Small fabrication shops weld brackets, frames and tanks in short runs, and cannot find enough welders. They need a floor-mounted six-axis robot arm for MIG/MAG welding that arrives with its torch, wire feed and wire supply as one outfit. The control cabinet, welding source and gas bottle stand apart.

A specialist maker sells it through dealers, who install it on their own pedestals. Their fitters must be able to change wearing parts on site with hand tools. The operator must load wire without tools. The arm must hold its position if power fails, and welding voltage must not reach the arm or anything the operator handles. Spatter, grinding dust and splashes are normal. This is a premium product: accuracy and uptime come before price, but the price is compared.

| Need | Target or limit |
|---|---|
| Volume | 400 a year |
| Load on tool flange | 5 kg, centred 100 mm ahead of the flange and 120 mm off its axis |
| Reach, upright axis to wrist centre | at least 1,250 mm |
| Swing about upright axis | at least 280° |
| Speed | at least 130°/s on the three arm axes, 300°/s on the wrist axes |
| Repeatability | ±0.1 mm |
| Mass with full spool | at most 165 kg |
| Pedestal | top 360 mm square; four M16 on a 260 mm square; 12 mm dowels at (75, 146) and (−75, −146) mm from centre |
| Tool flange | ISO 9409-1-40-4-M6 |
| Wire | 1.2 mm, on 10 kg S 270 spools (ISO 544), at least 18 m/min |
| Welding current | 200 A continuous, no cooling water |
| Supply | three-phase 400 V, 2 kW |
| Protection of drives and electrics | IP54 |

The designer's answer:

**An arm that is not straight at its working limit**

With the shoulder 180 mm ahead of the upright axis, links of 520 and 550 mm would just reach 1,250 mm, but the elbow would then be straight and the torch could not move quickly in or out. I keep the shoulder there, 400 mm up, with a 600 mm link arm and a forearm 620 mm long and 120 mm above the elbow axis. Full reach is 180 + 600 + √(620² + 120²) = 1,411 mm. At 1,250 mm and shoulder height the elbow is still bent by 59°.

The link arm stands on one side only. A link with two cheeks would be stiffer, but it would need a gap wider than the forearm's 124 mm rear end, and a second bearing in line. One-sided, it lets the forearm fold past it, and the reducers' angular-contact bearings take the tilt.

**What the load asks of each joint**

The shoulder (A2) is worst with everything level. With estimated masses, 15 kg × 0.30 m + 31 kg × 0.65 m + 6.4 kg × 1.2 m + 5 kg × 1.45 m = 39.6 kg m, or about 390 N m. The drive is rated at 500 N m and peaks at 1,200 N m. The elbow (A3) needs about 95 N m against 165 N m. The upright axis (A1) carries no weight, only inertia: roughly 55 kg m² outstretched, which its 900 N m peak accelerates at 16 rad/s².

At the wrist the load sits √(215² + 120²) = 246 mm from the centre. That is 12 N m on A4 and A5, which are rated at 22 N m. A6 sees 5 kg × 9.81 × 0.12 m = 5.9 N m. Geared 50 to 1, its reducer would be rated at only 5.4 N m, and a larger one would lengthen and load the wrist. So the same size is geared 80 to 1, which is rated at about 7.8 N m and still gives 6,000 × 6 / 80 = 450°/s.

**Wrist motors behind the elbow**

Motors at the wrist would save shafts and gears. But three motors of 1.6 kg, 620 mm out, put 29 N m on the elbow. Behind it, about 190 mm back, they relieve it by 9 N m. So they sit on a plate at the forearm's rear, and three shafts run forward inside one another: a 28 mm tube for A4, a 16 mm tube for A5 and an 8 mm rod for A6. Toothed belts drive the tubes, and a jaw coupling drives the rod.

The rod runs at up to 6,000 rpm. On one 588 mm span it would whirl at about 2,800 rpm. A bronze bush midway halves the span and raises this to about 11,200 rpm, provided the tubes around it are stiff. A needle bearing supports the A5 tube close beside it. In the fork, mitre gears turn the A5 and A6 drives outward to a belt on each cheek.

**Gearing for speed and repeatability**

One arc minute of play is 0.4 mm at full reach, so planetary boxes with three would leave 1.2 mm. The three arm axes get cycloidal reducers, and the wrist gets strain wave reducers, which are lighter and can be hollow. Overall ratios are 119, 120 and 100 to 1 for the arm, and 80 to 1 for each wrist axis. With motors of 3,100, 4,000 and 6,000 rpm this is enough for 154, 154 and 228°/s on the arm, and 343, 384 and 450°/s on the wrist.

Every axis motor has a spring-applied brake. At the shoulder, 8 N m × 120 = 960 N m holds the 390 N m. At the elbow 4 × 100 = 400 N m holds 95, and on each wrist axis 1 × 80 = 80 N m holds 12 or less.

**Castings with closed rooms**

Base, column, link arm, forearm, fork and swivel housing are A356 aluminium, sand cast and then milled. Die casting dies would have to be paid off over 400 arms a year, and could not form the closed hollow of the link arm. Welded steel boxes would be heavier and would need a jig and stress relief. Sand cores form the hollows. In return the shapes need draft, core openings and about 3 mm of stock on machined seats.

The aluminium is soft under screw heads, so the reducer carriers' screws bear on washers. At the shoulder, eight M10 screws on a 106 mm circle hold 8 × 19.5 kN × 53 mm × 0.15 = 1,240 N m by friction, barely over the peak, so two 10 mm spring pins back them up with 2 × 35 kN × 53 mm = 3,700 N m.

Pinions are 16MnCr5, hobbed and case hardened. Hubs and bearing carriers are turned, and brackets are laser cut and bent. The spool's covers are thermoformed, which needs only cheap tools at this volume.

**Wire close to the torch, its weight on the column**

A feeder on the floor would push wire through several metres of moving liner. I put it on the forearm, with only 620 mm of free torch cable. The spool is different: 10.6 kg at the elbow would add 62 N m to the shoulder, so it rides on the column and feeds through a nylon liner.

The feed motor turns a 30 mm roll at 220 rpm, which gives about 20 m/min. A lever presses the wire with 210 N. Its pivots stand in a steel plate, so this force stays out of the plastic housing.

**A live wire on a dead arm**

The wire and the metal it touches carry welding voltage. The body of the brass outlet lies inside a moulded glass-filled nylon housing, and a plastic nut covers its thread. Both feed rolls sit on laminate bushes, and a laminate adapter separates the torch from the tool flange. The torch neck is a copper conductor in a PTFE sleeve inside a dead stainless tube, bent as one. The cable's 50 mm² carries 200 A at 4 A/mm², and the neck's thinnest 54 mm² at 3.7 A/mm².

**Cables across turning joints**

Thirteen cables rise through the hollow A1 reducer. They lie in a 700 mm loop in the base, so ±155° twists them by 221° per metre. Many robot cables allow only 180°, so one rated for more must be chosen, or the loop lengthened to 155 / 180 = 0.86 m. The sole cover below them would let in splashes and dust if it lay on bare metal, so it closes on an O-ring in a groove. Six screws would stand 141 mm apart, and the 2 mm sheet could bow off the ring between them; twelve stand 71 mm apart. Power, data and zero-gauge sockets share one side of a box on the base, which also holds the resolver converter. A conduit and a welding hose then climb the outside of the link arm and cross the elbow in free loops. At the ends of shoulder and elbow travel I estimate bends of about 45 mm radius, tighter than cable makers advise, so both are wear parts. Cracked insulation could make the arm live, so the controller must halt both axes before the bends get tighter than the makers allow; the angles are to be worked out, and may cost some of the 1,411 mm reach.

**Stops**

Shoulder and elbow have polyurethane buffers on lugs cast on the link arm, sized for about 160 and 80 J; this is to be tested. But a motor that still pushes adds 1,200 N m × 15.3 mm / 112 mm = 164 J at the shoulder. At the elbow it adds 400 N m × 12.6 mm / 80 mm = 63 J, and wrist and load alone bring another 47 J. So these buffers, lugs and anvils must be enlarged. The buffers of A1 and A5 stop only a slow overrun. At full speed the controller's limits must guard those axes. For A1, which could swing the arm into someone, that is too little: its buffers, lug and block must be enlarged to take at least ½ × 55 kg m² × (2.69 rad/s)² = 199 J, plus the work of a motor that still pushes with up to 900 N m, at the cost of some swing. Until the buffers' length and force are worked out, and what lug, block and shoulder bearings can bear, this need is missed.

**Order of assembly and service**

The column receives the A1 reducer and goes on the base. The link arm follows with two reducers, then the motors of A1 and A2, the forearm and the motor of A3. Next come the A4 unit, shafts, fork and swivel, then the rear belts and wrist motors. Board, feeder, spool, torch and harness come last, and the base is closed from below.

In service, four M5 screws between the cheeks free the wrist, and union nuts free the torch cable without turning it.

**Against the brief**

Load: met at rest on all six axes, with estimated masses. Reach and swing: 1,411 mm and 310° as drawn; whether the cable bends leave 1,250 mm, and A1's larger stop 280°, is to be checked. Speed: met, with 154°/s the slowest arm axis (limit 130) and 343°/s the slowest wrist axis (limit 300). Repeatability: to be tested. Mass: met on an estimate of 147 kg against 165 kg, to be weighed. Pedestal: met, with a 324 mm foot, 18 mm holes on the 260 mm square and both dowel holes. Tool flange: met, with four M6 on a 40 mm circle and a 50 mm spigot. Spool: met, with a 50 mm hub for its 50.5 mm bore. Wire speed: met, about 20 m/min against 18.

Current: to be tested; cable and neck are sized by current density only, and the contact tip's shoulder carries 200 A on 17.6 mm². Supply: 400 V met; the 2 kW draw is to be tested over a welding cycle, because the motors total 5.2 kW. IP54: to be tested, and so is what spatter does to hoses and conduit. Holding without power: met. Insulation: to be tested.

Wire loading without tools: met, by thumb screws and a hand-screwed retainer. Site service: met for torch cable and wrist; missed for the worn conduit, whose cables run unbroken from the base to the motors and take long to change. Eight sealed plug pairs on the column must part them there, which adds cost; their place, their holder and the cable lengths are to be worked out. The loop in the base wears too, but its clamp opens only from below, with the arm off its pedestal; a way in from the side must be found. Price: not costed.

With the torch cable fitted, software must limit A4 and A6, because the cable may not wind round the wrist.

The model that follows has neither the larger stops of A1 to A3, nor the limits for the cable bends, nor a cable or loop fit for the twist, nor the plugs on the column, nor the side way into the base. Please hold its release until these five are settled.

design.py (build123d, millimetres) builds the pieces and their assembly, and ends with product, the parts list, where each made piece names the folder of its shop programs. Its other words: bodies: what moves as one, the first standing still; joins: how the copies of a body hold; joints: a tree, each at 0 in the pose drawn; couples: gears, screws, belts and cables; followers: pushed along until they touch; springs: their two ends; order: each copy with the way it comes from, and how far; show: about six seconds of the product at work; stands: false if it is held, hung or bolted down; mounted: what a wall, door or bench holds; yearly: how many are made in a year; spec: the ratings, loads, sizes and flows of such a product; drives: what moves each axis; tools: tool points with their payload; harnesses: wires and cables with their ends, holds and runs, cut to length; tolerances: datums, sizes and fits that matter, by piece. Part 1 of 6:

FILE: design.py
"""Six-axis arc welding robot with wire feeder, spool and torch."""
import math
from bisect import bisect
from collections import namedtuple
from functools import cache
from itertools import accumulate

from build123d import *


X, Y, Z = Vector(1, 0, 0), Vector(0, 1, 0), Vector(0, 0, 1)
UP = (Align.CENTER, Align.CENTER, Align.MIN)
CUT = Mode.SUBTRACT

# Features. Each stands on a place whose z points out of the metal.
Screws = namedtuple("Screws", "place spots d length grip sink pitch", defaults=(0, 0, None))  # heads bear on the place; the thread starts grip below
Seat = namedtuple("Seat", "place steps face over", defaults=(0, 4))  # steps of (diameter, depth); faced over a diameter, from that height
Flat = namedtuple("Flat", "place width height over")  # a milled face, from that height
Spring = namedtuple("Spring", "d wire coils free fitted")
Motor = namedtuple("Motor", "frame corners pilot pcd screw hole flange shaft reach key length")
MotorRoom = namedtuple("MotorRoom", "bore gap race wide rear stack heads brake")  # bores of frame and stator, the bearings and the rear one's place, and what lies along z
Cycloid = namedtuple("Cycloid", "od body carrier bore flange_from flange_to length pins module sun planet face crank")
Unit = namedtuple("Unit", "od flange pcd screws body depth out_z length bore shaft out_d out_pcd out_screws in_d in_pcd ratio")


def at(x=0, y=0, z=0, way=Z, turn=0):
    """A place whose z points that way."""
    return Plane((x, y, z), x_dir=Y if abs(way.X) > 0.9 else X, z_dir=way).location * Rot(0, 0, turn)


def polar(radius, angle):
    return radius * math.cos(math.radians(angle)), radius * math.sin(math.radians(angle))


def ring(pcd, count, start=0):
    return [polar(pcd / 2, start + 360 * k / count) for k in range(count)]


def grid(across, up):
    return [(i * across / 2, j * up / 2) for i, j in ((1, 1), (-1, 1), (-1, -1), (1, -1))]


def on(place, feature):
    """A unit's feature, as it lies in the piece that carries the unit at that place."""
    return feature._replace(place=place * feature.place)


def within(place, feature):
    """A link's feature, as it lies in a piece that stands at that place."""
    return on(place.inverse(), feature)


def places(screws):
    return [screws.place * Pos(x, y) for x, y in screws.spots]


def spot_faces(screws, d, over):
    return [Seat(place * Pos(0, 0, -screws.grip), [], d, over) for place in places(screws)]


def washer_seats(screws, over):
    _, outer, thick = WASHERS[screws.d]
    return [Seat(place * Pos(0, 0, -thick), [], outer + 1, over) for place in places(screws)]


MIDDLE = [(0, 0)]
PITCH = {3: 0.5, 4: 0.7, 5: 0.8, 6: 1, 8: 1.25, 10: 1.5, 12: 1.75, 16: 2, 20: 2.5}
CLEARANCE = {3: 3.4, 4: 4.5, 5: 5.5, 6: 6.6, 8: 9, 10: 11, 16: 17.5}
COUNTERBORE = {3: 6.5, 4: 8, 5: 10, 6: 11, 8: 15, 10: 18}
HEAD = {3: 5.5, 4: 7, 5: 8.5, 6: 10, 8: 13, 10: 16}
KEY = {3: 2.5, 4: 3, 5: 4, 6: 5, 8: 6, 10: 8}
PLUG_COLLAR = {10: (14, 3, 5), 14: (19, 3, 6)}
WASHERS = {4: (4.3, 9, 0.8), 5: (5.3, 10, 1), 6: (6.4, 12, 1.6), 8: (8.4, 16, 1.6), 10: (10.5, 20, 2)}
BEARINGS = {685: (5, 11, 5), 688: (8, 16, 5), 608: (8, 22, 7), 6902: (15, 28, 7), 6806: (30, 42, 7), 6810: (50, 65, 7)}
DRAFT, STOCK, LEAD_IN, PLAY, TIGHT, MILL_R = 1.5, 3, 0.5, 0.04, 0.02, 11
MILLED_PLAY, RUBBER_OVER = 0.1, 0.2  # of a large register that is milled, and of a seal's rim over its bore

# Axes. In each link x points forward, y to the robot's left and z up.
SHOULDER_OUT, SHOULDER_UP, LINK_LENGTH, ELBOW_UP, FOREARM, HAND = 180, 400, 600, 120, 620, 115
POSE = {"A1": -90, "A2": -90, "A3": 96, "A4": 0, "A5": -6, "A6": 0}
LIMITS = {"A1": (-155, 155), "A2": (-180, 65), "A3": (-15, 158), "A4": (-350, 350), "A5": (-130, 130), "A6": (-350, 350)}
BASE = Rot(0, 0, 180)
COLUMN = BASE * Rot(0, 0, -POSE["A1"])
LINK = COLUMN * Pos(SHOULDER_OUT, 0, SHOULDER_UP) * Rot(0, POSE["A2"], 0)
ARM = LINK * Pos(LINK_LENGTH, 0, 0) * Rot(0, POSE["A3"], 0)
FORK = ARM * Pos(FOREARM, 0, ELBOW_UP)
SWIVEL = FORK * Rot(0, POSE["A5"], 0)
TOOL = SWIVEL * Pos(HAND, 0, 0)

# Servo motors: the flange lies on z = 0 and the shaft points up
MAIN_MOTOR = Motor(frame=96, corners=122, pilot=80, pcd=100, screw=6, hole=6.6, flange=10, shaft=19, reach=40, key=6, length=202)
ELBOW_MOTOR = Motor(frame=86, corners=114, pilot=80, pcd=100, screw=6, hole=6.6, flange=10, shaft=16, reach=35, key=5, length=136)
ELBOW_BODY, ELBOW_BEVELS, ELBOW_STACK = 72, (10, 19), (-98, -44)  # its bare stack lies between two square end shields, which four corner bars tie together
TERMINAL_BOX = (60, 28, 14)  # on the upper half of its end
WRIST_MOTOR = Motor(frame=56, corners=73, pilot=40, pcd=63, screw=4, hole=5.8, flange=8, shaft=10, reach=35, key=0, length=128)  # its shaft reaches under the farther belt
SOCKET_D, SOCKET_OUT, SOCKET_UP, SOCKET_GAP = 17, 24, 14, 26
KEY_UP, KEYWAY_DEPTH = {5: 2, 6: 2.5}, {5: 2.3, 6: 2.8}  # parallel keys to DIN 6885-1, by their width: height over the shaft, and depth in the hub
KEY_LENGTH, FLAT_DEPTH = 20, 0.5

# Cycloidal reducers: the carrier's face lies on z = 0 and the spur stage on top
A1_GEAR = Cycloid(od=226, body=190, carrier=176, bore=45, flange_from=37, flange_to=57, length=71, pins=52, module=1.25, sun=48, planet=30, face=10, crank=20)
A2_GEAR = Cycloid(od=180, body=150, carrier=136, bore=34, flange_from=8, flange_to=28, length=54, pins=40, module=1, sun=18, planet=54, face=10, crank=18)
A3_GEAR = Cycloid(od=124, body=100, carrier=88, bore=20, flange_from=8, flange_to=22, length=46, pins=40, module=0.8, sun=18, planet=45, face=8, crank=12)
A1_CASE = Screws(at(z=A1_GEAR.flange_from, way=-Z), ring(208, 12, 15), 8, 35, 20)
A2_CASE = Screws(at(z=12, way=-Z), ring(165, 16), 8, 30, 16, 4)
A3_CASE = Screws(at(z=10, way=-Z), ring(112, 12), 6, 25, 12, 2)
# The carriers' screws bear on washers, and at 19.5 kN (M10) and 12 kN (M8) their friction holds the peak torque; at A2 and A3 two spring pins hold it once more
A1_CARRIER = Screws(at(z=-19, way=-Z), ring(140, 8, 22.5), 10, 35, 19)
A2_CARRIER = Screws(at(z=-15, way=-Z), ring(106, 8, 22.5), 10, 30, 15)
A3_CARRIER = Screws(at(z=-15.6, way=-Z), ring(58, 8, 22.5), 8, 25, 15.6)
A2_PINS, A3_PINS = Screws(at(z=-26, way=-Z), ring(106, 2, 90), 10, 36, 26), Screws(at(z=-14, way=-Z), ring(58, 2, 90), 6, 24, 14)
PILOT_DEPTH, GEAR_GAP, BACKLASH = 3, 2, 0.08
CORD, GLAND, FACE_RING, DRAIN_RING = 2, (3, 1.5), 76, 22  # O-rings, squeezed by a quarter: width and depth of a groove, and two bores
A1_MODULE, A1_PINION_TEETH, A1_WHEEL_TEETH, A1_WHEEL_Z, A1_WHEEL_FACE = 1.5, 22, 78, 87, 12
A1_OFFSET, A1_MOTOR_ANGLE = A1_MODULE * (A1_PINION_TEETH + A1_WHEEL_TEETH) / 2, 150
Pinion = namedtuple("Pinion", "motor module teeth start end profile screw")  # z as on its motor
A1_PINION = Pinion(MAIN_MOTOR, A1_MODULE, A1_PINION_TEETH, 26, 40, [(9.5, 9), (14.5, 9), (14.5, 26), (18, 26), (18, 40), (9.5, 40)],
                   Screws(at(-15.5, 0, 16, -X), MIDDLE, 5, 6))  # pinion and shaft end circle 3 above the cranks' gears
A2_PINION = Pinion(MAIN_MOTOR, A2_GEAR.module, A2_GEAR.sun, 81, 93, [(9.5, 14), (15.5, 14), (15.5, 52), (7.5, 58), (7.5, 81), (10, 81), (10, 93), (0, 93), (0, 45), (9.5, 45)],
                   Screws(at(-15.5, 0, 24, -X), MIDDLE, 5, 6))
A3_PINION = Pinion(ELBOW_MOTOR, A3_GEAR.module, A3_GEAR.sun, 122, 132, [(8, 12), (14, 12), (14, 48), (6, 62), (6, 122), (8, 122), (8, 132), (0, 132), (0, 40), (8, 40)],
                   Screws(at(-14, 0, 22, -X), MIDDLE, 5, 6))

# Base
FOOT, FOOT_H, ANCHORS, ANCHOR_D, FOOT_PINS, FOOT_PIN_D = 324, 24, grid(260, 260), 18, [(75, 146), (-75, -146)], 12
BASE_H, DECK = 240, (148, 168)
DRUM = [(0, 0), (150, 0), (149, 28), (140, 52), (135, 84), (131.5, BASE_H + STOCK), (0, BASE_H + STOCK)]
BASE_WELL = [(0, DECK[1] + 2), (112, DECK[1] + 2), (119, 176), (121, BASE_H + STOCK), (0, BASE_H + STOCK)]
BASE_ROOM = [(0, -40), (124, -40), (124, 22), (119, 48), (116, 84), (115, 138), (106, DECK[0]), (90, DECK[0]), (84, DECK[0] - STOCK), (0, DECK[0] - STOCK)]
A1_AT = at(z=DECK[1] - PILOT_DEPTH)
BASE_TOP = Seat(at(z=BASE_H), [], 300)
BASE_SOLE = Flat(at(way=-Z), 360, 360, STOCK)
SOLE_COVER_D, SOLE_COVER_T, SOLE_DEPTH = 284, 2, 7  # closes the base from below; the loop of the cables lies on it
SOLE_SEAT = Seat(BASE_SOLE.place, [(SOLE_COVER_D + 1, SOLE_DEPTH)])
SOLE_SCREWS = Screws(at(z=SOLE_DEPTH - SOLE_COVER_T, way=-Z), ring(270, 12, 30), 4, 10, SOLE_COVER_T)
SOLE_FACE, SOLE_RING = at(z=SOLE_DEPTH, way=-Z), 255  # the cover's O-ring lies inside its screws
BASE_DECK = Seat(at(z=DECK[1]), [(A1_GEAR.carrier + MILLED_PLAY, PILOT_DEPTH), (64, 7), (48, 24)], 196, 2)
BASE_CEILING = Seat(at(z=DECK[0], way=-Z), [], 184, STOCK)
ANCHOR_FACES = [Seat(at(x, y, FOOT_H - 2), [], 38, 2) for x, y in ANCHORS]
DRAIN_Y, DRAIN_Z, DRAIN_WELL, DRAIN_PASSAGE = -50, 156.5, 12, 8  # A1's oil runs down a well in the deck, and through the deck to a plug outside
A1_DRAIN = Screws(at(0, -131, DRAIN_Z, -Y), MIDDLE, 14, 12, pitch=1.5)
DRAIN_SPOT = Seat(A1_DRAIN.place, [], 22)
DRAIN_SEAT = Seat(at(0, DRAIN_Y, A1_AT.position.Z), [(DRAIN_RING + 2 * CORD, GLAND[1])])
LIFTING_THREADS = Screws(at(way=-Z), grid(190, 292), 10, FOOT_H)  # for the eyebolts of the lifting tackle
CABLE_TUBE = [(23, -4), (31.9, -4), (31.9, 0), (22.48, 0), (22.48, 116), (21.7, 118), (20.5, 118), (20.5, 0)]
PAD_X, BOX_W, BOX_H, BOX_D, BOX_Z, BOX_WALL, BOX_R, LID_T = -140, 150, 152, 66, 132, 9, 12, 4
BOX_RIMS = [at(z=BOX_D), at(way=-Z)]  # each has an O-ring in a groove, and is left bare to earth the box
WINDOW, WINDOW_Z = (104, 76), 106
BOX_AT = at(PAD_X, 0, BOX_Z, -X, 180)  # x to the right seen from behind, y up
BASE_PAD = Flat(BOX_AT * Pos(0, 20), 190, 200, 9)
BOX_SCREWS = Screws(at(z=BOX_D + LID_T), grid(BOX_W - 2 * BOX_R, BOX_H - 2 * BOX_R), 6, 80, BOX_D + LID_T)
BOX_SIDE = at(-BOX_W / 2 + 1, 0, BOX_D / 2, -X)
BOX_FACES = [*(Flat(rim, 180, 180, 2) for rim in BOX_RIMS), Flat(BOX_SIDE, 180, 80, 1)]
# All sockets stand on one side: the large one of the main motors below, and above it those of the three wrist motors, the data line and the zero gauge
SOCKET_ROWS, SOCKET_PITCH, ROUND_SOCKET_L = (28, 47), 21, 22
*WRIST_SOCKETS, DATA_SOCKET = (Screws(BOX_SIDE * Pos(SOCKET_ROWS[row], step * SOCKET_PITCH), MIDDLE, 16, 10, pitch=1.5) for row, step in ((0, 1), (0, 0), (1, 0.5), (1, -0.5)))
GAUGE_SOCKET = Screws(BOX_SIDE * Pos(SOCKET_ROWS[0], -SOCKET_PITCH), MIDDLE, 10, 12, pitch=0.75)
MOTOR_SOCKET_AT, MOTOR_SOCKET_CUT = BOX_SIDE * Pos(-24, 0), (48, 35)  # size 6 B panel housing: cut-out 48 x 35, holes 70 x 32
MOTOR_SOCKET_SCREWS = Screws(MOTOR_SOCKET_AT * Pos(0, 0, 4), grid(70, 32), 4, 10, 4)
EARTH_BOLT = Screws(at(-129, 80.6, 46, Y), MIDDLE, 8, 16, 1.6)  # in the base, below the box
EARTH_SPOT, = spot_faces(EARTH_BOLT, 18, 3)
BOARD, BOARD_T, BOARD_R, BOARD_HOLES, BOARD_Y, SPACER = (100, 84), 1.6, 3, grid(90, 74), 20, 12
RESOLVER_PLUGS = {f"A{k + 1}": (26 * (k // 2 - 1), 35 - 10 * (k % 2)) for k in range(6)}
DATA_NETS, GAUGE_NETS = ("+24V", "GND", "RS485_B", "RS485_A"), ("GAUGE", "GND", "+3V3")
BOARD_AT = at(0, BOARD_Y, BOX_D - SPACER, -Z)
BOARD_SCREWS = Screws(BOARD_AT * Pos(0, 0, BOARD_T), BOARD_HOLES, 3, 8, BOARD_T)
SPACER_SCREWS = Screws(at(0, BOARD_Y, BOX_D + LID_T), BOARD_HOLES, 3, 8, LID_T)
STOP_BLOCK, STOP_Z = (22, 80, 22), 224
STOP_BLOCK_AT = at(PAD_X, 0, STOP_Z, -X)
STOP_BLOCK_SCREWS = Screws(at(z=13), [(-28, 0), (28, 0)], 8, 25, 13, 9)

# Rotating column
COLUMN_SOLE, PLATE_Z, DOME_Z, DRUM_FACE = A1_AT.position.Z + A1_GEAR.flange_to, BASE_H + 2, 291, -68
SKIRT_R, RIM_R = 117, 134
COLUMN_PLATE = [(0, 237), (139, 237), (139, 254), (136, 258), (130, 260), (127, 266), (125, 284), (113, 296), (0, 296)]
COLUMN_SPIGOT = [(0, 215), (119, 215), (121, 243), (0, 243)]
SHOULDER_DRUM = [(0, -10), (86, -10), (91, -6), (92.5, 0), (91.5, 38), (89.5, 42), (88.7, STOCK - DRUM_FACE), (0, STOCK - DRUM_FACE)]
SHOULDER_AT = at(SHOULDER_OUT, 0, SHOULDER_UP, -Y)
NECK = [(270, 30, 116, -62, 44, 3, 0), (298, 38, 126, -62, 32, 3.5, 0), (325, 52, 165, -62, 16, 4, 0), (355, 72, 190, -61, 7, 4, 0), (385, 88, 200, -60, 5, 4, 0), (420, 104, 200, -58, 4, 4, 0)]
NECK_POCKET = (82, 324, 17)
EAR_Z, EAR_TURN = 257, 12
LEFT_EAR, RIGHT_EAR = (70, 174, 104), (8, 56, -198)  # from x, to x, out to y
A1_LUG, A1_LUG_R, A1_LUG_HALF = [(136, 214), (164, 214), (164, 254), (158, 260), (120, 260), (120, 243), (136, 243)], 151, 10
COLUMN_ROOM = Seat(at(z=COLUMN_SOLE, way=-Z), [(A1_GEAR.body + MILLED_PLAY, 45), (65 + PLAY / 2, 53), (62, 62), (48, 80)], 2 * SKIRT_R + 8, 10)  # the centre gear's bearing slides in, with retaining compound
A1_MOTOR_AT = at(*polar(A1_OFFSET, A1_MOTOR_ANGLE), DOME_Z, -Z, -A1_MOTOR_ANGLE - 90)
A1_MOTOR_SEAT = Seat(A1_MOTOR_AT * at(way=-Z), [(MAIN_MOTOR.pilot, 4), (38, 27)], 126, 9)
A2_AT = at(SHOULDER_OUT, DRUM_FACE + PILOT_DEPTH, SHOULDER_UP, -Y)
A2_SEAT = Seat(A2_AT * Pos(0, 0, PILOT_DEPTH), [(A2_GEAR.carrier + MILLED_PLAY, PILOT_DEPTH)], 186, STOCK)
A2_MOTOR_AT = at(SHOULDER_OUT, -39, SHOULDER_UP, -Y, 180)
A2_MOTOR_SEAT = Seat(A2_MOTOR_AT * at(way=-Z), [(MAIN_MOTOR.pilot, 4), (40, 27)], 128, STOCK)
A2_WASHER_SEATS = washer_seats(on(A2_AT, A2_CARRIER), 13)
MOTOR_WELL = [(0, STOCK), (68, STOCK), (73, 8), (76, 107), (0, 107)]
A1_FILL = Screws(at(-50, -58, DOME_Z), MIDDLE, 10, 8, pitch=1)
A1_BUFFERS, BUFFER_HOLE = [at(A1_LUG_R, side * A1_LUG_HALF, STOP_Z + 2, Y * side) for side in (1, -1)], 8
A1_BUFFER = [(0, -8), (4.1, -8), (4.1, 0), (9, 0), (9, 6), (7, 10), (0, 10)]
# The cable guide lines the cable tube and turns with the column; its grommet grips the cables and shuts the way into the base
CABLE_GUIDE = [(18, -141), (19, -145), (20, -145), (20, -3), (23.85, -3), (23.85, 0), (25, 0), (25, 21), (22, 21), (21, 20), (21, 4), (18, 4)]
CABLE_GUIDE_SEAT, CABLE_GUIDE_EAR = Seat(at(z=DOME_Z), [], 76, 9), 10
CABLE_GUIDE_SCREWS = Screws(at(z=4), ring(64, 2, A1_MOTOR_ANGLE - 90), 4, 10, 4)
GROMMET = (29, 44.4, 4, 20)  # bore, diameter, from, to; its holes, one for each cable, are drawn as one
SPOOL_PAD = Flat(at(0, 116, 282, Y), 150, 44, 18)
SPOOL_PLATE_T = 6
SPOOL_PLATE_SCREWS = Screws(SPOOL_PAD.place * Pos(0, 4, SPOOL_PLATE_T), [(-30, 0), (-10, 0), (10, 0), (30, 0)], 8, 20, SPOOL_PLATE_T)

# Stops and zero gauges
# At A2 and A3 a lug that is cast on the link arm carries two polyurethane buffers, which meet anvils on column and forearm
# Squeezed by 45 %, A2's takes up 160 J at 21 kN and A3's 80 J at 14 kN, and lugs and anvils stay under 90 MPa.
Stop = namedtuple("Stop", "place r y lug d length notch anvils")  # x of the place runs from the axis along the link arm; lug: from z, to z
Anvil = namedtuple("Anvil", "inner outer tip root")  # radii, and thickness
A2_STOP = Stop(Location(), 112, -83, (22, 54), 34, 36, Vector(102, -63, 28), (Anvil(91, 133, 26, 34), Anvil(68, 129, 30, 39)))
A3_STOP = Stop(Pos(LINK_LENGTH, 0) * Rot(0, 180, 0), 80, -86, (12, 38), 28, 26, Vector(77, -60, 18), (Anvil(64, 102, 38, 38), Anvil(46, 96, 22, 36)))
STOPS, ANVIL_Y, OVERRUN = (A2_STOP, A3_STOP), -97, 2
BUFFER_SEATS = [Seat(stop.place * at(stop.r + 3, stop.y + 9, stop.lug[0], -Z), [], stop.d + 24, stop.lug[0] + 36) for stop in STOPS]
LUG_FACES = [[stop.place * at(stop.r, stop.y, z, way) for z, way in zip(stop.lug, (-Z, Z))] for stop in STOPS]
STOP_BUFFERS = [[(0, -12), (4.1, -12), (4.1, 0), (stop.d / 2, 0), (stop.d / 2, stop.length - 4), (stop.d / 2 - 3, stop.length), (0, stop.length)] for stop in STOPS]
# The nose of each lug is faced, and has the axis' zero notch
NOSE_STOCK = 3.5
LUG_NOSES = [Flat(stop.place * at(stop.r, stop.notch.Y, stop.lug[1] / 2 - 2, Y), 56, 62, NOSE_STOCK + 1) for stop in STOPS]
# A dial gauge is screwed on a cartridge in place of its cap, and pushes the feeler against its spring on to the moving link; at zero it drops into a notch
GAUGE_L, GAUGE_GAP, NOTCH, PROBE_THREAD = 12, 0.5, 1.5, (12, 1)
GAUGE = [(1.5, -8.5), (4, -8.5), (4, -2.5), (3.1, -2.5), (3.1, 0), (7, 0), (7, 2), (5.2, 2), (5.2, 3.5), (6, 3.5), (6, 9), (2.25, 9), (2.25, 1), (1.5, 1)]
FEELER = [(0, -GAUGE_L), (1.48, -10.5), (1.48, -9.1), (1.15, -9.1), (1.15, -8.45), (1.48, -8.45), (1.48, 7), (2.2, 7), (2.2, 9), (0, 9)]
FEELER_CLIP, FEELER_CLIP_Z = (2.3, 6, 0.6), FEELER[2][1]
FEELER_SPRING, FEELER_SPRING_Z = Spring(d=4.1, wire=0.35, coils=5, free=8, fitted=6), GAUGE[-1][1]
GAUGE_CAP = [(6, 2), (7.5, 2), (7.5, 11.5), (6.5, 13.5), (0, 13.5), (0, 11.2), (5.5, 11.2), (5.5, 9.7), (6, 9.7)]
GAUGE_FLATS, CAP_SLOT = 13, (1.5, 0.8)  # the collar's hexagon, and width and depth of the cap's slot: a screwdriver reaches A5's through the belt cover
POST_W, POST_T, POST_H, POST_UP = 24, 11, 31, 24
A2_POST_Y, A3_POST_Y = (stop.notch.Y + GAUGE_GAP + GAUGE_L - POST_T / 2 for stop in STOPS)
LUG_GAUGES = [stop.place * at(*(stop.notch + Y * (GAUGE_GAP + GAUGE_L)), Y) for stop in STOPS]
POST_GAUGE = Screws(at(0, POST_T / 2, POST_UP, Y), MIDDLE, 8, 10)
POST_SCREWS = Screws(at(z=POST_H), ring(16, 2), 4, 40, POST_H)
A2_POST = at(SHOULDER_OUT - A2_STOP.notch.Z, A2_POST_Y, SHOULDER_UP + A2_STOP.notch.X - POST_UP)
A3_POST = at(A3_STOP.notch.Z, A3_POST_Y, POST_UP - A3_STOP.notch.X, -Z, 180)
A1_GAUGE = Screws(at(*polar(127, 215), BASE_H + GAUGE_GAP + GAUGE_L), MIDDLE, 8, 10)
A4_GAUGE = Screws(at(443, 54, ELBOW_UP, Y), MIDDLE, 8, 10)
A5_GAUGE = Screws(at(27, 0, 44), MIDDLE, 8, 10)
ZERO_SLOT = 3  # A6 is at zero when a setting blade lies in the slots of both tool flange and swivel housing

# Link arm: x runs from A2 to A3
LINK_FACE, LINK_WALL, HUB_R, TOP_R = -93, 18, 93, 65
LINK_ROWS = [(-HUB_R, -156, -97, -HUB_R, HUB_R, 6, 0), (20, -158, -98, -91, 91, 6, 0), (110, -169, -103, -77, 77, 6, 0), (185, -177, -107, -70, 70, 6, 0),
             (270, -182, -109, -66, 66, 6, 0), (355, -182, -109, -64, 64, 6, 0), (445, -177, -107, -63, 63, 6, 0), (535, -165, -101, -64, 64, 6, 0),
             (LINK_LENGTH + TOP_R, -153, -97, -TOP_R, TOP_R, 6, 0)]
LINK_ROOM = [(82, -165, -101, -81, 81, 4, 0), *((*row[:5], 4, 0) for row in LINK_ROWS[3:7]), (542, -163, -100, -64, 64, 4, 0)]
LINK_A2, LINK_A3 = at(0, LINK_FACE + A2_GEAR.flange_to, 0, -Y), at(LINK_LENGTH, LINK_FACE + A3_GEAR.flange_to, 0, -Y)
LINK_A2_SEAT = Seat(at(0, LINK_FACE, 0, Y), [(A2_GEAR.body + MILLED_PLAY, 27), (134, 48)], 186)
LINK_A3_SEAT = Seat(at(LINK_LENGTH, LINK_FACE, 0, Y), [(A3_GEAR.body, 25), (92, 38)], 130)
HUB_RECESS = Seat(at(0, -140, 0, -Y), [], 158, 26)
RING_LEAD_IN = [(0, 0), (67.73, 0), (67, -2), (0, -2)]  # 20 degrees, for the cover's O-ring
HUB_COVER = [(0, -6), (66.95, -6), (66.95, -4.4), (65.5, -4.4), (65.5, -1.6), (66.95, -1.6), (66.95, 0), (78.5, 0), (78.5, 5), (0, 5)]
HUB_COVER_SCREWS = Screws(at(z=5), ring(146, 6, 15), 5, 12, 5)
A2_PLUGS = Screws(at(z=5), [(50, 0), (-50, 0)], 10, 8, pitch=1)
A3_PLUGS = Screws(at(LINK_LENGTH, -148, 0, -Y), [(0, 32), (0, -32)], 10, 8, pitch=1)
CORE_HOLES = [Seat(at(x, -177, 0, -Y), [(40, 7), (36, 24)], 50, 6) for x in (225, 400)]

# Conduit clamps
CONDUIT, BUNDLE, CLAMP_H, CLAMP_L, CLAMP_SPAN, CLAMP_SINK = 35, 29, 42, 26, 44, 13
CLAMP_SCREWS = Screws(at(z=CLAMP_H - CLAMP_SINK), [(0, CLAMP_SPAN / 2), (0, -CLAMP_SPAN / 2)], 6, 40, CLAMP_H - CLAMP_SINK, CLAMP_SINK)
SHORT_CLAMP_SCREWS = CLAMP_SCREWS._replace(length=35)
CLIP_SLEEVE, CLIP_T, CLIP_W, CLIP_REACH, LINER_D = (6.4, 10, 15), 1.5, 12, 14, 8  # the wire liner's clip stands on the twin clamp's screw
TWIN_LEAN, CLIP_LEAN = 7, -8  # each is turned about the screw, so that it points along its loop
CLIP_AT, CLIP_EYE = CLAMP_SCREWS.place * at(z=CLIP_SLEEVE[2], turn=CLIP_LEAN - TWIN_LEAN), at(0, CLIP_REACH, LINER_D / 2 + 2.5, X)
TWIN_SCREW = Screws(CLIP_AT * Pos(0, 0, CLIP_T), MIDDLE, 6, 60, CLAMP_SCREWS.grip + CLIP_SLEEVE[2] + CLIP_T)
SLEEVE = (6.4, 10, 40)
BASE_CLAMP = at(*polar(66, 45), DECK[0] - SLEEVE[2], -Z, 45)
BASE_CLAMP_SCREWS = CLAMP_SCREWS._replace(length=80, grip=CLAMP_SCREWS.grip + SLEEVE[2])
EARTH_SCREW = Screws(at(z=WASHERS[5][2]), MIDDLE, 5, 10, WASHERS[5][2])
BASE_EARTH_SCREWS = [on(at(x, y, DECK[0], -Z), EARTH_SCREW) for x, y in ((-84, 20), (-84, -20), (-61, 61))]
COLUMN_EARTH_SCREWS = [on(at(x, y, DOME_Z + 2), EARTH_SCREW) for x, y in ((-5, -70), (15, 70))]
LID_EARTH_SCREW = on(at(58, -12, BOX_D, -Z), EARTH_SCREW._replace(length=6))
COLUMN_CLAMPS = [at(132, 64, EAR_Z, Z, -60), at(32, -166, EAR_Z, Z, EAR_TURN)]
LINK_CLAMPS = [at(130, -174, 0, -Y, -15), at(490, -175, 0, -Y)]
LINK_CLAMP_SCREWS = [on(LINK_CLAMPS[0], CLAMP_SCREWS), on(LINK_CLAMPS[1], TWIN_SCREW)]
LINK_EARTH_SCREWS = [on(LINK_CLAMPS[0] * Pos(21, y), EARTH_SCREW) for y in (-18, 18)]
EAR_FACES = [Flat(COLUMN_CLAMPS[0] * Pos(0, 8), 40, 80, 39), Flat(COLUMN_CLAMPS[1] * Rot(0, 0, -EAR_TURN) * Pos(0, -5), 80, 80, 6)]
COLUMN_SPOTS = [*spot_faces(A1_FILL, 20, 5), *spot_faces(A1_GAUGE, 22, 42), Seat(A2_POST, [], 28, 14), *(seat for screw in COLUMN_EARTH_SCREWS for seat in spot_faces(screw, 28, 3))]
BUFFER_SPOTS = [Seat(place, [], 21, 3) for place in A1_BUFFERS]
LINK_SPOTS = [*spot_faces(A3_PLUGS, 20, 10), *(Seat(place, [], 66, 6) for place in LINK_CLAMPS)]

# Forearm: rows give z low, z high, left and right
ARM_REAR, ARM_NOSE, ARM_WALL, A3_FACE, BOSS_R = -100, 450, 11, -74, 63
ARM_ROWS = [(ARM_REAR - STOCK, 20, 158, -62, 62, 5, 0), (-65, 8, 156, -60, 60, 4.5, 0), (-20, -28, 152, -52, 57, 3.5, 0), (35, -44, 150, -48, 57, 3.2, 0),
            (100, -24, 149, -46, 55, 3, 0), (170, 12, 149, -45, 51, 2.8, 0), (250, 44, 152, -44, 47, 2.5, 0), (330, 63, 160, -45, 46, 2.2, 0),
            (400, 72, 167, -47, 47, 2, 0), (ARM_NOSE + STOCK, 72, 168, -48, 48, 2, 0)]
A3_AT = at(0, A3_FACE + PILOT_DEPTH, 0, -Y)
A3_SEAT = Seat(at(0, A3_FACE, 0, -Y), [(A3_GEAR.carrier + MILLED_PLAY, PILOT_DEPTH), (34, 18)], 132, STOCK)
A3_MOTOR_AT = at(0, 4, 0, -Y, 180)
A3_MOTOR_SEAT = Seat(A3_MOTOR_AT * at(way=-Z), [(ELBOW_MOTOR.pilot, 4), (FACE_RING, 61)], 118, STOCK)
A3_SCOOP = [(0, STOCK), (59, STOCK), (62, 8), (65, 70), (0, 70)]
A4_UNIT = Unit(od=84, flange=7, pcd=74, screws=12, body=64, depth=28.5, out_z=20, length=56.5, bore=19, shaft=24, out_d=54, out_pcd=40, out_screws=12, in_d=32, in_pcd=25.5, ratio=80)
A6_UNIT = Unit(od=74, flange=7, pcd=64, screws=8, body=54, depth=26, out_z=19, length=52.5, bore=14, shaft=18, out_d=45, out_pcd=34, out_screws=8, in_d=27, in_pcd=20.5, ratio=80)
A4_X, UNIT_THREAD = 428, 4.5
A4_AT = at(A4_X, 0, ELBOW_UP, X)
ARM_NOSE_SEAT = Seat(at(ARM_NOSE, 0, ELBOW_UP, X), [(85, ARM_NOSE - A4_X), (A4_UNIT.body, 53)], 120, STOCK)
A4_UNIT_SCREWS = Screws(at(z=A4_UNIT.flange), ring(A4_UNIT.pcd, A4_UNIT.screws), 3, 12, A4_UNIT.flange)
ARM_REAR_FACE = Flat(at(ARM_REAR, 0, 89, -X), 150, 164, STOCK)
BRACKET_Y, BRACKET_T = -64, 6
BRACKET_SCREWS = Screws(at(0, BRACKET_Y - BRACKET_T, 0, -Y), [(20, 84), (20, 118), (80, 84), (80, 118)], 8, 20, BRACKET_T)
ARM_EARTH = (-84, 112)
ARM_EARTH_SCREW = on(at(0, BRACKET_Y, 0, -Y) * Pos(ARM_EARTH), EARTH_SCREW)
BRACKET_SPOTS = [*spot_faces(BRACKET_SCREWS, 24, 3), *spot_faces(ARM_EARTH_SCREW, 24, 3)]
A3_POST_FLAT, A4_GAUGE_SPOT = Flat(at(0, A3_POST_Y + 10, A3_POST.position.Z - 12, -Y), 92, 24, 35), Seat(A4_GAUGE.place, [], 20)

# Wrist drive behind the elbow: z runs along A4 and counts from A3
BELT_PITCH, BELT_W, PULLEY_W, REAR_TEETH, REAR_CENTRES, REAR_SPREAD, PULLEY_HUB = 5, 10, 12, 24, 67.5, 25.5, 7
BELT_BACK, BELT_TOOTH = 0.5, [(-1.3, -0.4), (-0.85, -1.7), (0.85, -1.7), (1.3, -0.4)]  # from the pitch line
DRIVE_AT = at(0, 0, ELBOW_UP, X)
A4_SIDE, A5_SIDE = Rot(0, 0, -90 - REAR_SPREAD), Rot(0, 0, -90 + REAR_SPREAD)
A4_BELT_Z, A5_BELT_Z, PLATE_T, STOOL_L = -83, -97, 8, 60
MOTOR_Z = ARM_REAR - PLATE_T
OFFSET_MOTORS = [polar(REAR_CENTRES, -90 + side * REAR_SPREAD) for side in (-1, 1)]
WRIST_MOTORS_AT = [at(*OFFSET_MOTORS[0], MOTOR_Z, Z, -90), at(*OFFSET_MOTORS[1], MOTOR_Z, Z, -90), at(z=MOTOR_Z - STOOL_L, turn=180)]
MOTOR_PLATE, MOTOR_PLATE_Y = (120, 134, 24), -31
MOTOR_PLATE_SCREWS = Screws(at(z=MOTOR_Z, way=-Z), [(42, -20), (-42, -20), (50, 16), (-50, 16), (0, 92.5)], 5, 18, PLATE_T)
DOWELS_AT, PLATE_DOWELS, DOWEL = at(z=ARM_REAR, way=-Z), [(46, -2), (-46, -2)], (5, 16)
BELT_ROOM = [(0, 56), (-67, -85), (67, -85)]
BELT_WINDOWS = [Seat(at(-80, 59 * side, 80, Y * side), [(28, 7), (24, 20)], 34) for side in (-1, 1)]  # in the forearm: each belt is led on and its tension measured through one
MOTOR_GRIP = WRIST_MOTOR.flange + WASHERS[4][2]
WRIST_MOTOR_SCREWS = Screws(at(z=-MOTOR_GRIP, way=-Z), ring(WRIST_MOTOR.pcd, 4, 45), WRIST_MOTOR.screw, 16, MOTOR_GRIP)
STOOL_SCREWS = on(at(z=MOTOR_Z - STOOL_L), WRIST_MOTOR_SCREWS._replace(length=75, grip=STOOL_L + MOTOR_GRIP))
PLATE_SEAT = Seat(at(z=MOTOR_Z, way=-Z), [(28, 3.8), (24, PLATE_T)])  # the A5 tube's rear bearing 6902 floats here, as the warm forearm outgrows the tube; the front one locates it
PLATE_PILOTS = [Seat(at(x, y, MOTOR_Z, -Z), [(WRIST_MOTOR.pilot + 2, PLATE_T)]) for x, y in OFFSET_MOTORS]  # each motor slides 0.9 either way on its screws, which takes up 3.6 of belt
STOOL_SEATS = [Seat(at(z=MOTOR_Z), [(28, 4.3), (25, 22)]), Seat(at(z=MOTOR_Z - STOOL_L, way=-Z), [(WRIST_MOTOR.pilot, 4), (36, 40)])]
TUBE_NEEDLE, TUBE_NEEDLES_Z = (16, 22, 16), (A4_BELT_Z, 160)  # the second carries the A5 tube midway in the stiff A4 tube: the three shafts whirl at 11,000 rpm, and run at 6,000 at most
A4_TUBE = [(10.99, A4_BELT_Z), (12.99, A4_BELT_Z), (12.99, -71), (14, -71), (14, 384.5), (11.25, 384.5), (11.25, 178), (10.99, 177.9), (10.99, TUBE_NEEDLES_Z[1]),
           (10.5, TUBE_NEEDLES_Z[1]), (10.5, -67), (10.99, -67)]
A4_TUBE_SCREWS = [Screws(Rot(0, 0, turn) * at(15.24, 0, 377.5, X), MIDDLE, 4, 4) for turn in (90, 210, 330)]
TUBE_BEARINGS_Z, A5_TUBE_FLATS = (458, -112), [(-103.5, -97.5), (467, 473)]
A5_TUBE = [(5.99, -112), (7.504, -112), (7.504, -105), (7.49, -104), (7.49, -85), (8, -85), (8, 458), (7.504, 458), (7.504, 465), (7.49, 466), (7.49, 485.9),
           (5.99, 485.9), (5.99, 475.9), (5.5, 475.9), (5.5, -102), (5.99, -102)]
A6_ROD = [(0, -123), (4, -123), (4, 494.5), (0, 494.5)]
STEADY_BUSH = [(4.015, 179), (5.38, 179), (5.38, 195), (4.015, 195)]  # soaked in oil; the rod runs in it midway
BOND_HOLE, BOND_HOLE_D = at(8, 0, (STEADY_BUSH[0][1] + STEADY_BUSH[-1][1]) / 2, X), 2  # the bush is bonded into the A5 tube through it, while a mandrel centres it
COUPLING_Z, COUPLING = -113.05, (20, 30)
A4_IN = A4_UNIT.out_z + 1 - A4_UNIT.length
A4_INPUT_HUB = [(8.5, -22), (11.24, -22), (11.24, -8), (18, -8), (18, 2.5), (16.01, 2.5), (16.01, 0), (8.5, 0)]
A4_INPUT_SCREWS = Screws(at(z=A4_IN - 4, way=-Z), ring(A4_UNIT.in_pcd, 6), 3, 8, 4, 18)
A4_OUTPUT_HUB = [(15, 0), (27.01, 0), (27.01, -0.7), (38.98, -0.7), (38.98, 10), (16.5, 10), (16.5, 17), (13.995, 17), (13.995, 10), (12.75, 10), (12.75, 8.5), (15, 8.5)]
HUB_SEAL, HUB_SEAL_AT, HUB_RING, HUB_FACE = (16, 30, 7), at(z=8.5, way=-Z), 54, at(z=10)  # they keep the fork's grease out of the forearm
A4_OUTPUT_SCREWS = Screws(at(z=A4_UNIT.out_z + 10), ring(A4_UNIT.out_pcd, A4_UNIT.out_screws), 3, 14, 10)
FORK_SCREWS = Screws(at(z=82), grid(30, 61), 5, 80, 72)  # reached between the cheeks; with them undone the whole wrist draws off the hub

# Wrist fork: the origin is the wrist centre
FORK_REAR, CROSS_X, CROTCH_X, HEAD_R, CHEEK_IN, CHEEK_OUT = -179, -115, -92, 45, 33, 44
FORK_ROWS = [(FORK_REAR - 2, -47, 47, -47, 47, 2, 0), (-165, -47, 47, -47, 47, 2.1, 0), (-145, -50, 50, -44, 44, 3.2, 0), (-118, -52, 52, -41, 41, 5.5, 0),
             (-70, -52, 52, -41, 41, 8, 0), (HEAD_R, -52, 52, -HEAD_R, HEAD_R, 8, 0)]
FORK_HUB_AT = at(A4_X + A4_UNIT.out_z - FOREARM, 0, 0, X)
FORK_BORE = Seat(at(FORK_REAR, 0, 0, -X), [(78, 17), (52, 96)], 110, 2)
FORK_WASHER_SEATS = washer_seats(on(FORK_HUB_AT, FORK_SCREWS), 7)
FORK_CAP_X, CROTCH_RIB = -87, [(-94, -38), (-86, -30), (-85.3, 0), (-86, 30), (-94, 38)]  # the rib gives the cap a whole seat ahead of the cross bores
FORK_PLUGS = [Screws(at(-125, 0, 39 * side, Z * side), MIDDLE, 10, 8, pitch=1) for side in (1, -1)]  # fill and drain of the mitre gears' fluid grease
FORK_SPOTS = [Seat(plug.place, [], 16, 5) for plug in FORK_PLUGS]
FORK_SKIRT = (83, 10)
A5_BUFFER, A5_BUFFER_SEATS = [(0, -6), (2.55, -6), (2.55, 0), (6, 0), (5, 3), (0, 3)], [Seat(at(-99, 0, 40 * side, Z * side), [(5, 7)], 14, 2) for side in (1, -1)]
RIGHT, LEFT = at(way=-Y), at(way=Y)  # on A5; z counts outward from the middle of the wrist
CROSS_RIGHT, CROSS_LEFT, CROSS_REAR = at(CROSS_X, way=-Y), at(CROSS_X, way=Y), at(CROSS_X, way=-X)
ROD_GEAR_AT = at(z=FOREARM + CROSS_X, way=-Z)
CHEEK_FACE = Flat(at(-63, 0, CHEEK_OUT), 240, 112, 9)
HEAD_SEAT, CROSS_SEAT = Seat(at(z=CHEEK_OUT), [(78.5, 4), (65, 12)]), Seat(at(CROSS_X, 0, CHEEK_OUT - 5), [(42, 25)], 59, 5)
HEAD_SCREWS = Screws(at(z=CHEEK_OUT), ring(71.5, 8, 22.5), 3, 10, 4)
CARTRIDGE_SCREWS = Screws(at(z=CHEEK_OUT), ring(50, 4, 45), 4, 12, 5)
WRIST_TEETH, PULLEY_Z, BEARINGS_Z = 20, 51, (28, 45)
# Each shaft that leaves a gear room for a belt room runs in a lip seal, and each housing has an O-ring
SHAFT_SEAL, SHAFT_SEAL_Z, WAVE_BEARING_Z, WAVE_SEAL_Z = (8, 14, 4), 39, 40, 46
CARTRIDGE_RING, SPLINE_RING, SPLINE_RINGS_Z, SMALL_GLAND = (39, 33.4), 45, (36.45, 44.05), 1.1  # bore and place
BEARING_BORE = [(12, 50), (7.995, 50), (7.995, 45), (7, 45), (7, SHAFT_SEAL_Z), (6, SHAFT_SEAL_Z), (6, 34), (7, 33), (7.995, 33)]
CARTRIDGE = [(7.995, 28), (20.98, 28), (20.98, 32), (19.5, 32), (19.5, 34.8), (20.98, 34.8), (20.98, 39), (29, 39), (29, 44), (12, 44), *BEARING_BORE]
TRUNNION = [(7.995, 28), (11, 28), (11, 24), (14.995, 24), (14.995, 31), (17, 31), (17, 33), (32.48, 33), (32.48, 40.5), (39, 40.5), (39, 44), (12, 44), *BEARING_BORE]
TRUNNION_SHIM = (65.3, 78, 40, 40.5)  # bore, diameter, from, to; picked at assembly so that the A5 bearings, which slide on their journals, are preloaded by 0.03
A5_CARRIER = [(22.5, 24), (24.995, 24), (24.995, 31), (27.5, 31), (27.5, 32), (32.48, 32), (32.48, 40), (39, 40), (39, 44), (32, 44), (32, 46), (30, 46), (30, 37),
              (24, 37), (24, 35.9), (22.5, 35.9)]
A5_CAP = [(7.995, WAVE_BEARING_Z), (10.5, WAVE_BEARING_Z), (10.5, 43.5), (29.98, 43.5), (29.98, 46.5), (23, 46.5), (23, 50), (7, 50), (7, WAVE_SEAL_Z),
          (6.5, WAVE_SEAL_Z), (6.5, 45), (7.995, 45)]
A5_CAP_RECESS = (21, 48, 43.5, 43.5 + SMALL_GLAND)  # for the O-ring
CUP_OD, CUP_W, CUP_PD, CUP_BOSS, CUP_BORE, CUP_HUB, CUP_P, CUP_Z, CUP_FLOOR, A5_RATIO = 60, 6.5, 43.18, 27.2, 11, 18.8, 4.6, 37, 15.6, 80
SPLINE_SCREWS = Screws(at(z=46.5), ring(54, 12), 3, 14, 9.5)
CUP_CLAMP = [(3.5, 13.6), (5.48, 13.6), (5.48, 19.2), (13.5, 19.2), (13.5, 22.2), (6.6, 22.2), (6.6, 26), (5.495, 26), (5.495, 21), (4.5, 21), (4.5, 20), (3.5, 20)]
CUP_SCREWS = Screws(at(z=22.2), ring(19, 6, 30), 3, 12, 6.6)
CUP_PINS, CUP_PIN = ring(20, 3, 60), (4, 12)  # they carry A5's torque from the flexspline into the swivel housing, 5.6 kN each
PULLEY_END = [(4.004, 50), (3.995, PULLEY_Z), (3.995, 63), (0, 63)]
WAVE_SHAFT = [(0, 21), (2.503, 21), (2.503, 26), (3.4, 26), (3.4, 27), (5.25, 27), (5.25, 32.4), (4.004, 32.4), *PULLEY_END]
WAVE_SCREW, WAVE_FLAT = Screws(at(9.5, 0, 34.8, X), MIDDLE, 3, 6), (32.8, 36.8)
A5_CROSS_SHAFT = [(0, 15), (4, 15), (4, 26), (5.25, 26), (5.25, 28), (4.004, 28), *PULLEY_END]
A6_CROSS_SHAFT = [(0, 9), (4, 9), (4, 18), (5.25, 18), (5.25, 28), (4.004, 28), *PULLEY_END]
Mitre = namedtuple("Mitre", "module teeth face web hub back bore pin_z pin_length", defaults=(0, 0))  # the cones' tip is the origin
TUBE_MITRE, CROSS_MITRE, SMALL_MITRE = Mitre(1.5, 24, 7, 15, 26, 39, 15), Mitre(1.5, 24, 7, 15, 20, 26, 8, 23, 16), Mitre(1, 20, 4.5, 8, 13.5, 18, 8, 14.5, 12)
TUBE_MITRE_SCREW = within(ROD_GEAR_AT, Screws(A5_SIDE * at(13, 0, sum(A5_TUBE_FLATS[1]) / 2, X), MIDDLE, 4, 6))
GEAR_PIN_D, SPRING_PIN_SLOT = 2.5, 0.3
IDLER_BUSH, IDLER_Z, IDLER_THROW, IDLER_FLATS = [(0, 0), (9.5, 0), (9.5, 8.5), (7.504, 8.5), (7.504, 15.6), (0, 15.6)], 8.5, 3.5, 17  # turned about its screw, it takes up 6 of belt
IDLER_SCREW = Screws(at(IDLER_THROW, 0, 15.6), MIDDLE, 4, 25, 15.6)
WRIST_BELT_TEETH, IDLER_WRAP = 68, 25  # the idler runs on the belt's back, and bends one span in by this angle
WRIST_PITCH_R, IDLER_PITCH_R = WRIST_TEETH * BELT_PITCH / (2 * math.pi), BEARINGS[6902][1] / 2 + BELT_BACK
IDLER_SPAN = (-CROSS_X / 2 - polar(WRIST_PITCH_R + IDLER_PITCH_R, IDLER_WRAP)[1]) / math.cos(math.radians(IDLER_WRAP))
IDLER_AT = at(CROSS_X / 2, polar(WRIST_PITCH_R + IDLER_PITCH_R, IDLER_WRAP)[0] - polar(IDLER_SPAN, IDLER_WRAP)[1], CHEEK_OUT)
COVER_R, COVER_TAIL_R, COVER_H, COVER_WALL, COVER_EDGE = 43.5, 35, 24, 4, 7
GASKET_SHEET, GASKET_T = 1, 0.85  # as cut, and squeezed
COVER_AT = at(z=CHEEK_OUT + GASKET_T)
COVER_SCREWS = Screws(at(z=14), [(x, side * y) for x, y in ((-37, 32.5), (-60, 31), (-82, 29.5)) for side in (1, -1)], 4, 25, 14 + GASKET_T, COVER_H - 14)
COVER_HOLE = Seat(at(A5_GAUGE.place.position.X, 0, COVER_H), [(16, COVER_WALL + 1)])

# Swivel housing and tool flange
SWIVEL_R, SWIVEL_HALF, A6_X = 39, 31.5, 84
SWIVEL_NECK = [(0, 0), (30, 0), (30, 50), (31, 69), (35, 75), (40, 83), (40.5, 97), (0, 97)]
SWIVEL_RIGHT = Seat(RIGHT * at(z=SWIVEL_HALF), [(65 - TIGHT, 7.5), (60, 8), (46, SWIVEL_HALF - CUP_FLOOR), (CUP_BORE, 24)], 84, 2)
SWIVEL_LEFT = Seat(LEFT * at(z=SWIVEL_HALF), [(42 - TIGHT, 7.5), (38, 8.5), (24, 35)], 84, 2)
SWIVEL_FRONT = Seat(at(95, way=X), [(75, 95 - A6_X), (58, 95 - A6_X + SMALL_GLAND), (A6_UNIT.body, 38), (34, 54), (23, 95)], 90, 2)
SWIVEL_PLUGS, GREASE_WAYS = Screws(at(2 - SWIVEL_R, way=-X), [(4, 0), (-16.5, 0)], 10, 8, pitch=1), [(4, 27), (4, 16)]  # to the mitre gears and to the flexspline
SWIVEL_SPOTS, SWIVEL_ZERO = spot_faces(SWIVEL_PLUGS, 16, 3), SWIVEL_FRONT.place * Pos(SWIVEL_R, 0)
A6_AT = at(A6_X, way=X)
A6_UNIT_SCREWS = Screws(at(z=A6_UNIT.flange), ring(A6_UNIT.pcd, A6_UNIT.screws), 3, 12, A6_UNIT.flange)
A6_IN = A6_UNIT.out_z + 1 - A6_UNIT.length

A6_INPUT_SHAFT = [(0, 9), (4, 9), (4, 18), (6, 18), (6, 47.5), (13.5, 47.5), (13.5, 51.5), (6.99, 51.5), (6.99, 56), (0, 56)]
A6_INPUT_SCREWS = Screws(at(z=A6_IN - 4, way=-Z), ring(A6_UNIT.in_pcd, 6), 3, 8, 4)
# The tool flange follows ISO 9409-1-40-4-M6: spigot 50 h8, recess 25 H7, pin hole 6 H7.
TOOL_FLANGE = [(0, -10), (10, -10), (10, -12), (22.51, -12), (22.51, -12.7), (24.99, -12.7), (24.99, 0), (12.5, 0), (12.5, -6), (0, -6)]
FLANGE_SCREWS = Screws(at(z=-4), ring(A6_UNIT.out_pcd, A6_UNIT.out_screws, 22.5), 3, 12, 8, 4)
FLANGE_PCD, FLANGE_PIN = 40, (6, 12)
FLANGE_PIN_AT, ARM_PIN_AT, FLANGE_ZERO = [polar(FLANGE_PCD / 2, 90)], [polar(FLANGE_PCD / 2, -90)], at(27)
ON_FLANGE = at(way=X)

# Torch: the origin is the middle of the flange
TORCH_Z, ADAPTER_T, TORCH_ARM_T, TORCH_ARM_W, TORCH_ARM_H, HOLDER_T = 133, 20, 14, 26, 72, 20
ADAPTER = [(0, -4), (12.48, -4), (12.48, 0), (26, 0), (26, ADAPTER_T), (9.98, ADAPTER_T), (9.98, ADAPTER_T + 4), (0, ADAPTER_T + 4)]
ARM_BUSH = [(3.1, 20.2), (4.45, 20.2), (4.45, 34), (6.75, 34), (6.75, 36), (3.1, 36)]  # insulates a screw from the torch arm, so that no metal bridges the adapter
ARM_BUSH_HOLE, ARM_GRIP = 9, ARM_BUSH[-1][1] + WASHERS[6][2]
TORCH_ARM_SCREWS = Screws(at(z=ARM_GRIP), ring(FLANGE_PCD, 4, 45), 6, 45, ARM_GRIP)
HOLDER = [(34, 32), (50, 32), (62, 50), (100, 68), (160, 68), (160, 78), (124, 80), (124, 92), (146, 94), (146, 104), (80, 104), (62, 76), (34, 72)]
HOLDER_SCREW, FOOT_SCREW = Screws(at(ADAPTER_T, 0, 62, -X), MIDDLE, 6, 25, TORCH_ARM_T), Screws(at(52, 0, 40, X), MIDDLE, 6, 30, 18, 8)
TORCH_ARM_SEAT = Seat(at(z=ADAPTER_T, way=-Z), [(20, 5)])
TORCH_CLAMP_X, TORCH_CLAMP_L, SHANK_D, SLIT, TAB_T = 92, 28, 32, 2, 8
TORCH_CLAMP = [(-18, -48), (-10, -48), (-10, -22), (10, -22), (22, -10), (22, 10), (10, 22), (-10, 22), (-17, 12), (-32, 12), (-32, -12), (-18, -12)]
TORCH_CLAMP_SEAT = Seat(at(TORCH_CLAMP_X + TORCH_CLAMP_L, 0, TORCH_Z, X), [(SHANK_D, TORCH_CLAMP_L)])
TORCH_CLAMP_SCREWS = Screws(at(0, -HOLDER_T / 2 - TAB_T, 0, -Y), [(99, 93), (113, 93)], 6, 20, TAB_T)
PINCH_SCREWS = Screws(at(0, -23.5, TORCH_Z + 12), [(99, 0), (113, 0)], 5, 20, 12 + SLIT / 2)
TORCH_AT = at(0, 0, TORCH_Z, X)
INDEX_PIN, SENSOR_PIN_AT = (4, 10), at(-14, -15, TORCH_CLAMP_X + TORCH_CLAMP_L)  # one clocks the sensor in its clamp, one the neck in its holder
SENSOR = [(8, 70), (16, 70), (16, 120), (24, 120), (24, 126), (27, 130), (27, 186), (25, 188), (27, 193), (24, 198), (26, 203), (23, 208), (25, 213), (22, 218), (22, 224),
          (13, 224), (13, 221.5), (11.1, 221.5), (11.1, 210), (10, 210), (10, 196), (8, 196)]
SENSOR_CORE = [(4, 72), (7, 72), (7, 61), (7.5, 60), (12, 60), (12, 70), (8, 70), (8, 196), (10, 196), (10, 210), (6.5, 210), (6, 209), (6, 199),
               (4, 199)]  # carries the current through the insulating housing
# At both ends the torch cable has a plug that is pushed in, with an O-ring for the gas; a captive union nut draws its collar on to the contact face, and the cable does not turn
UNION_THREAD, PLUG_RING, PLUG_RINGS_Z = (24, 1.5), 11.5, (37, 66)
TORCH_PLUG = [(4, 48), (8, 48), (8, 56), (10.5, 56), (10.5, 60), (6.98, 60), (6.98, 65), (5.85, 65), (5.85, 67), (6.98, 67), (6.98, 71), (4, 71)]
TORCH_NUT = [(8.2, 53), (14, 53), (14, 69), (12, 69), (12, 56), (8.2, 56)]
BOOT_CUFF, BOOT_BORE, BOOT_TAPER = (27.4, 34, 48, 70), 8, (34, 32, 29, 26, 23)  # the cuff covers the live nut: bore, diameter, from, to; the cable inside is drawn with it
BOOT_R, BOOT_STEP, BOOT_SIDE = 135, 17, 195  # the torch's rubber boot stands out level, and bends to the right with its cable
BOOT_STATIONS = [Rot(0, 0, BOOT_SIDE) * Pos(BOOT_R, 0, BOOT_CUFF[2]) * Rot(0, -k * BOOT_STEP, 0) * Pos(-BOOT_R, 0) for k in range(len(BOOT_TAPER))]
# The neck is a conductor, an insulating sleeve and a dead outer tube, slid together straight and bent as one.
# Its nut presses collar, thrust ring and plug against the face of the sensor's core
NECK_HOLDER = [(11, 222), (12.98, 222), (12.98, 224), (20, 224), (20, 232), (13.5, 232), (13.5, 239), (12.4, 239), (12.4, 242), (13.5, 242), (13.5, 254), (11, 254)]
NECK_NUT, NUT_THREAD = [(13.5, 244), (16, 244), (16, 261), (11, 266), (8.2, 266), (8.2, 259), (12.75, 259), (12.75, 256.5), (13.5, 256.5)], (27, 1.5)
NECK_PLUG = [(3.25, 200), (5.98, 200), (5.98, 203), (4.85, 203), (4.85, 205), (5.98, 205), (5.98, 210), (9, 210), (9, 219), (4.3, 219), (4.3, 221), (5, 221), (5, 230),
             (3.25, 230)]  # screwed into the bent conductor, with sealant, until their faces meet
THRUST_RING, NECK_COLLAR = [(6.55, 219), (9, 219), (9, 225), (7.05, 225), (7.05, 221), (6.55, 221)], [(8.04, 225), (10.985, 225), (10.985, 259), (8.04, 259)]
NECK_PIN_AT, NECK_PIN_SUNK, KEYWAY = at(0, 20, 228, Y), 0.8, (INDEX_PIN[0] + 0.03, 7)
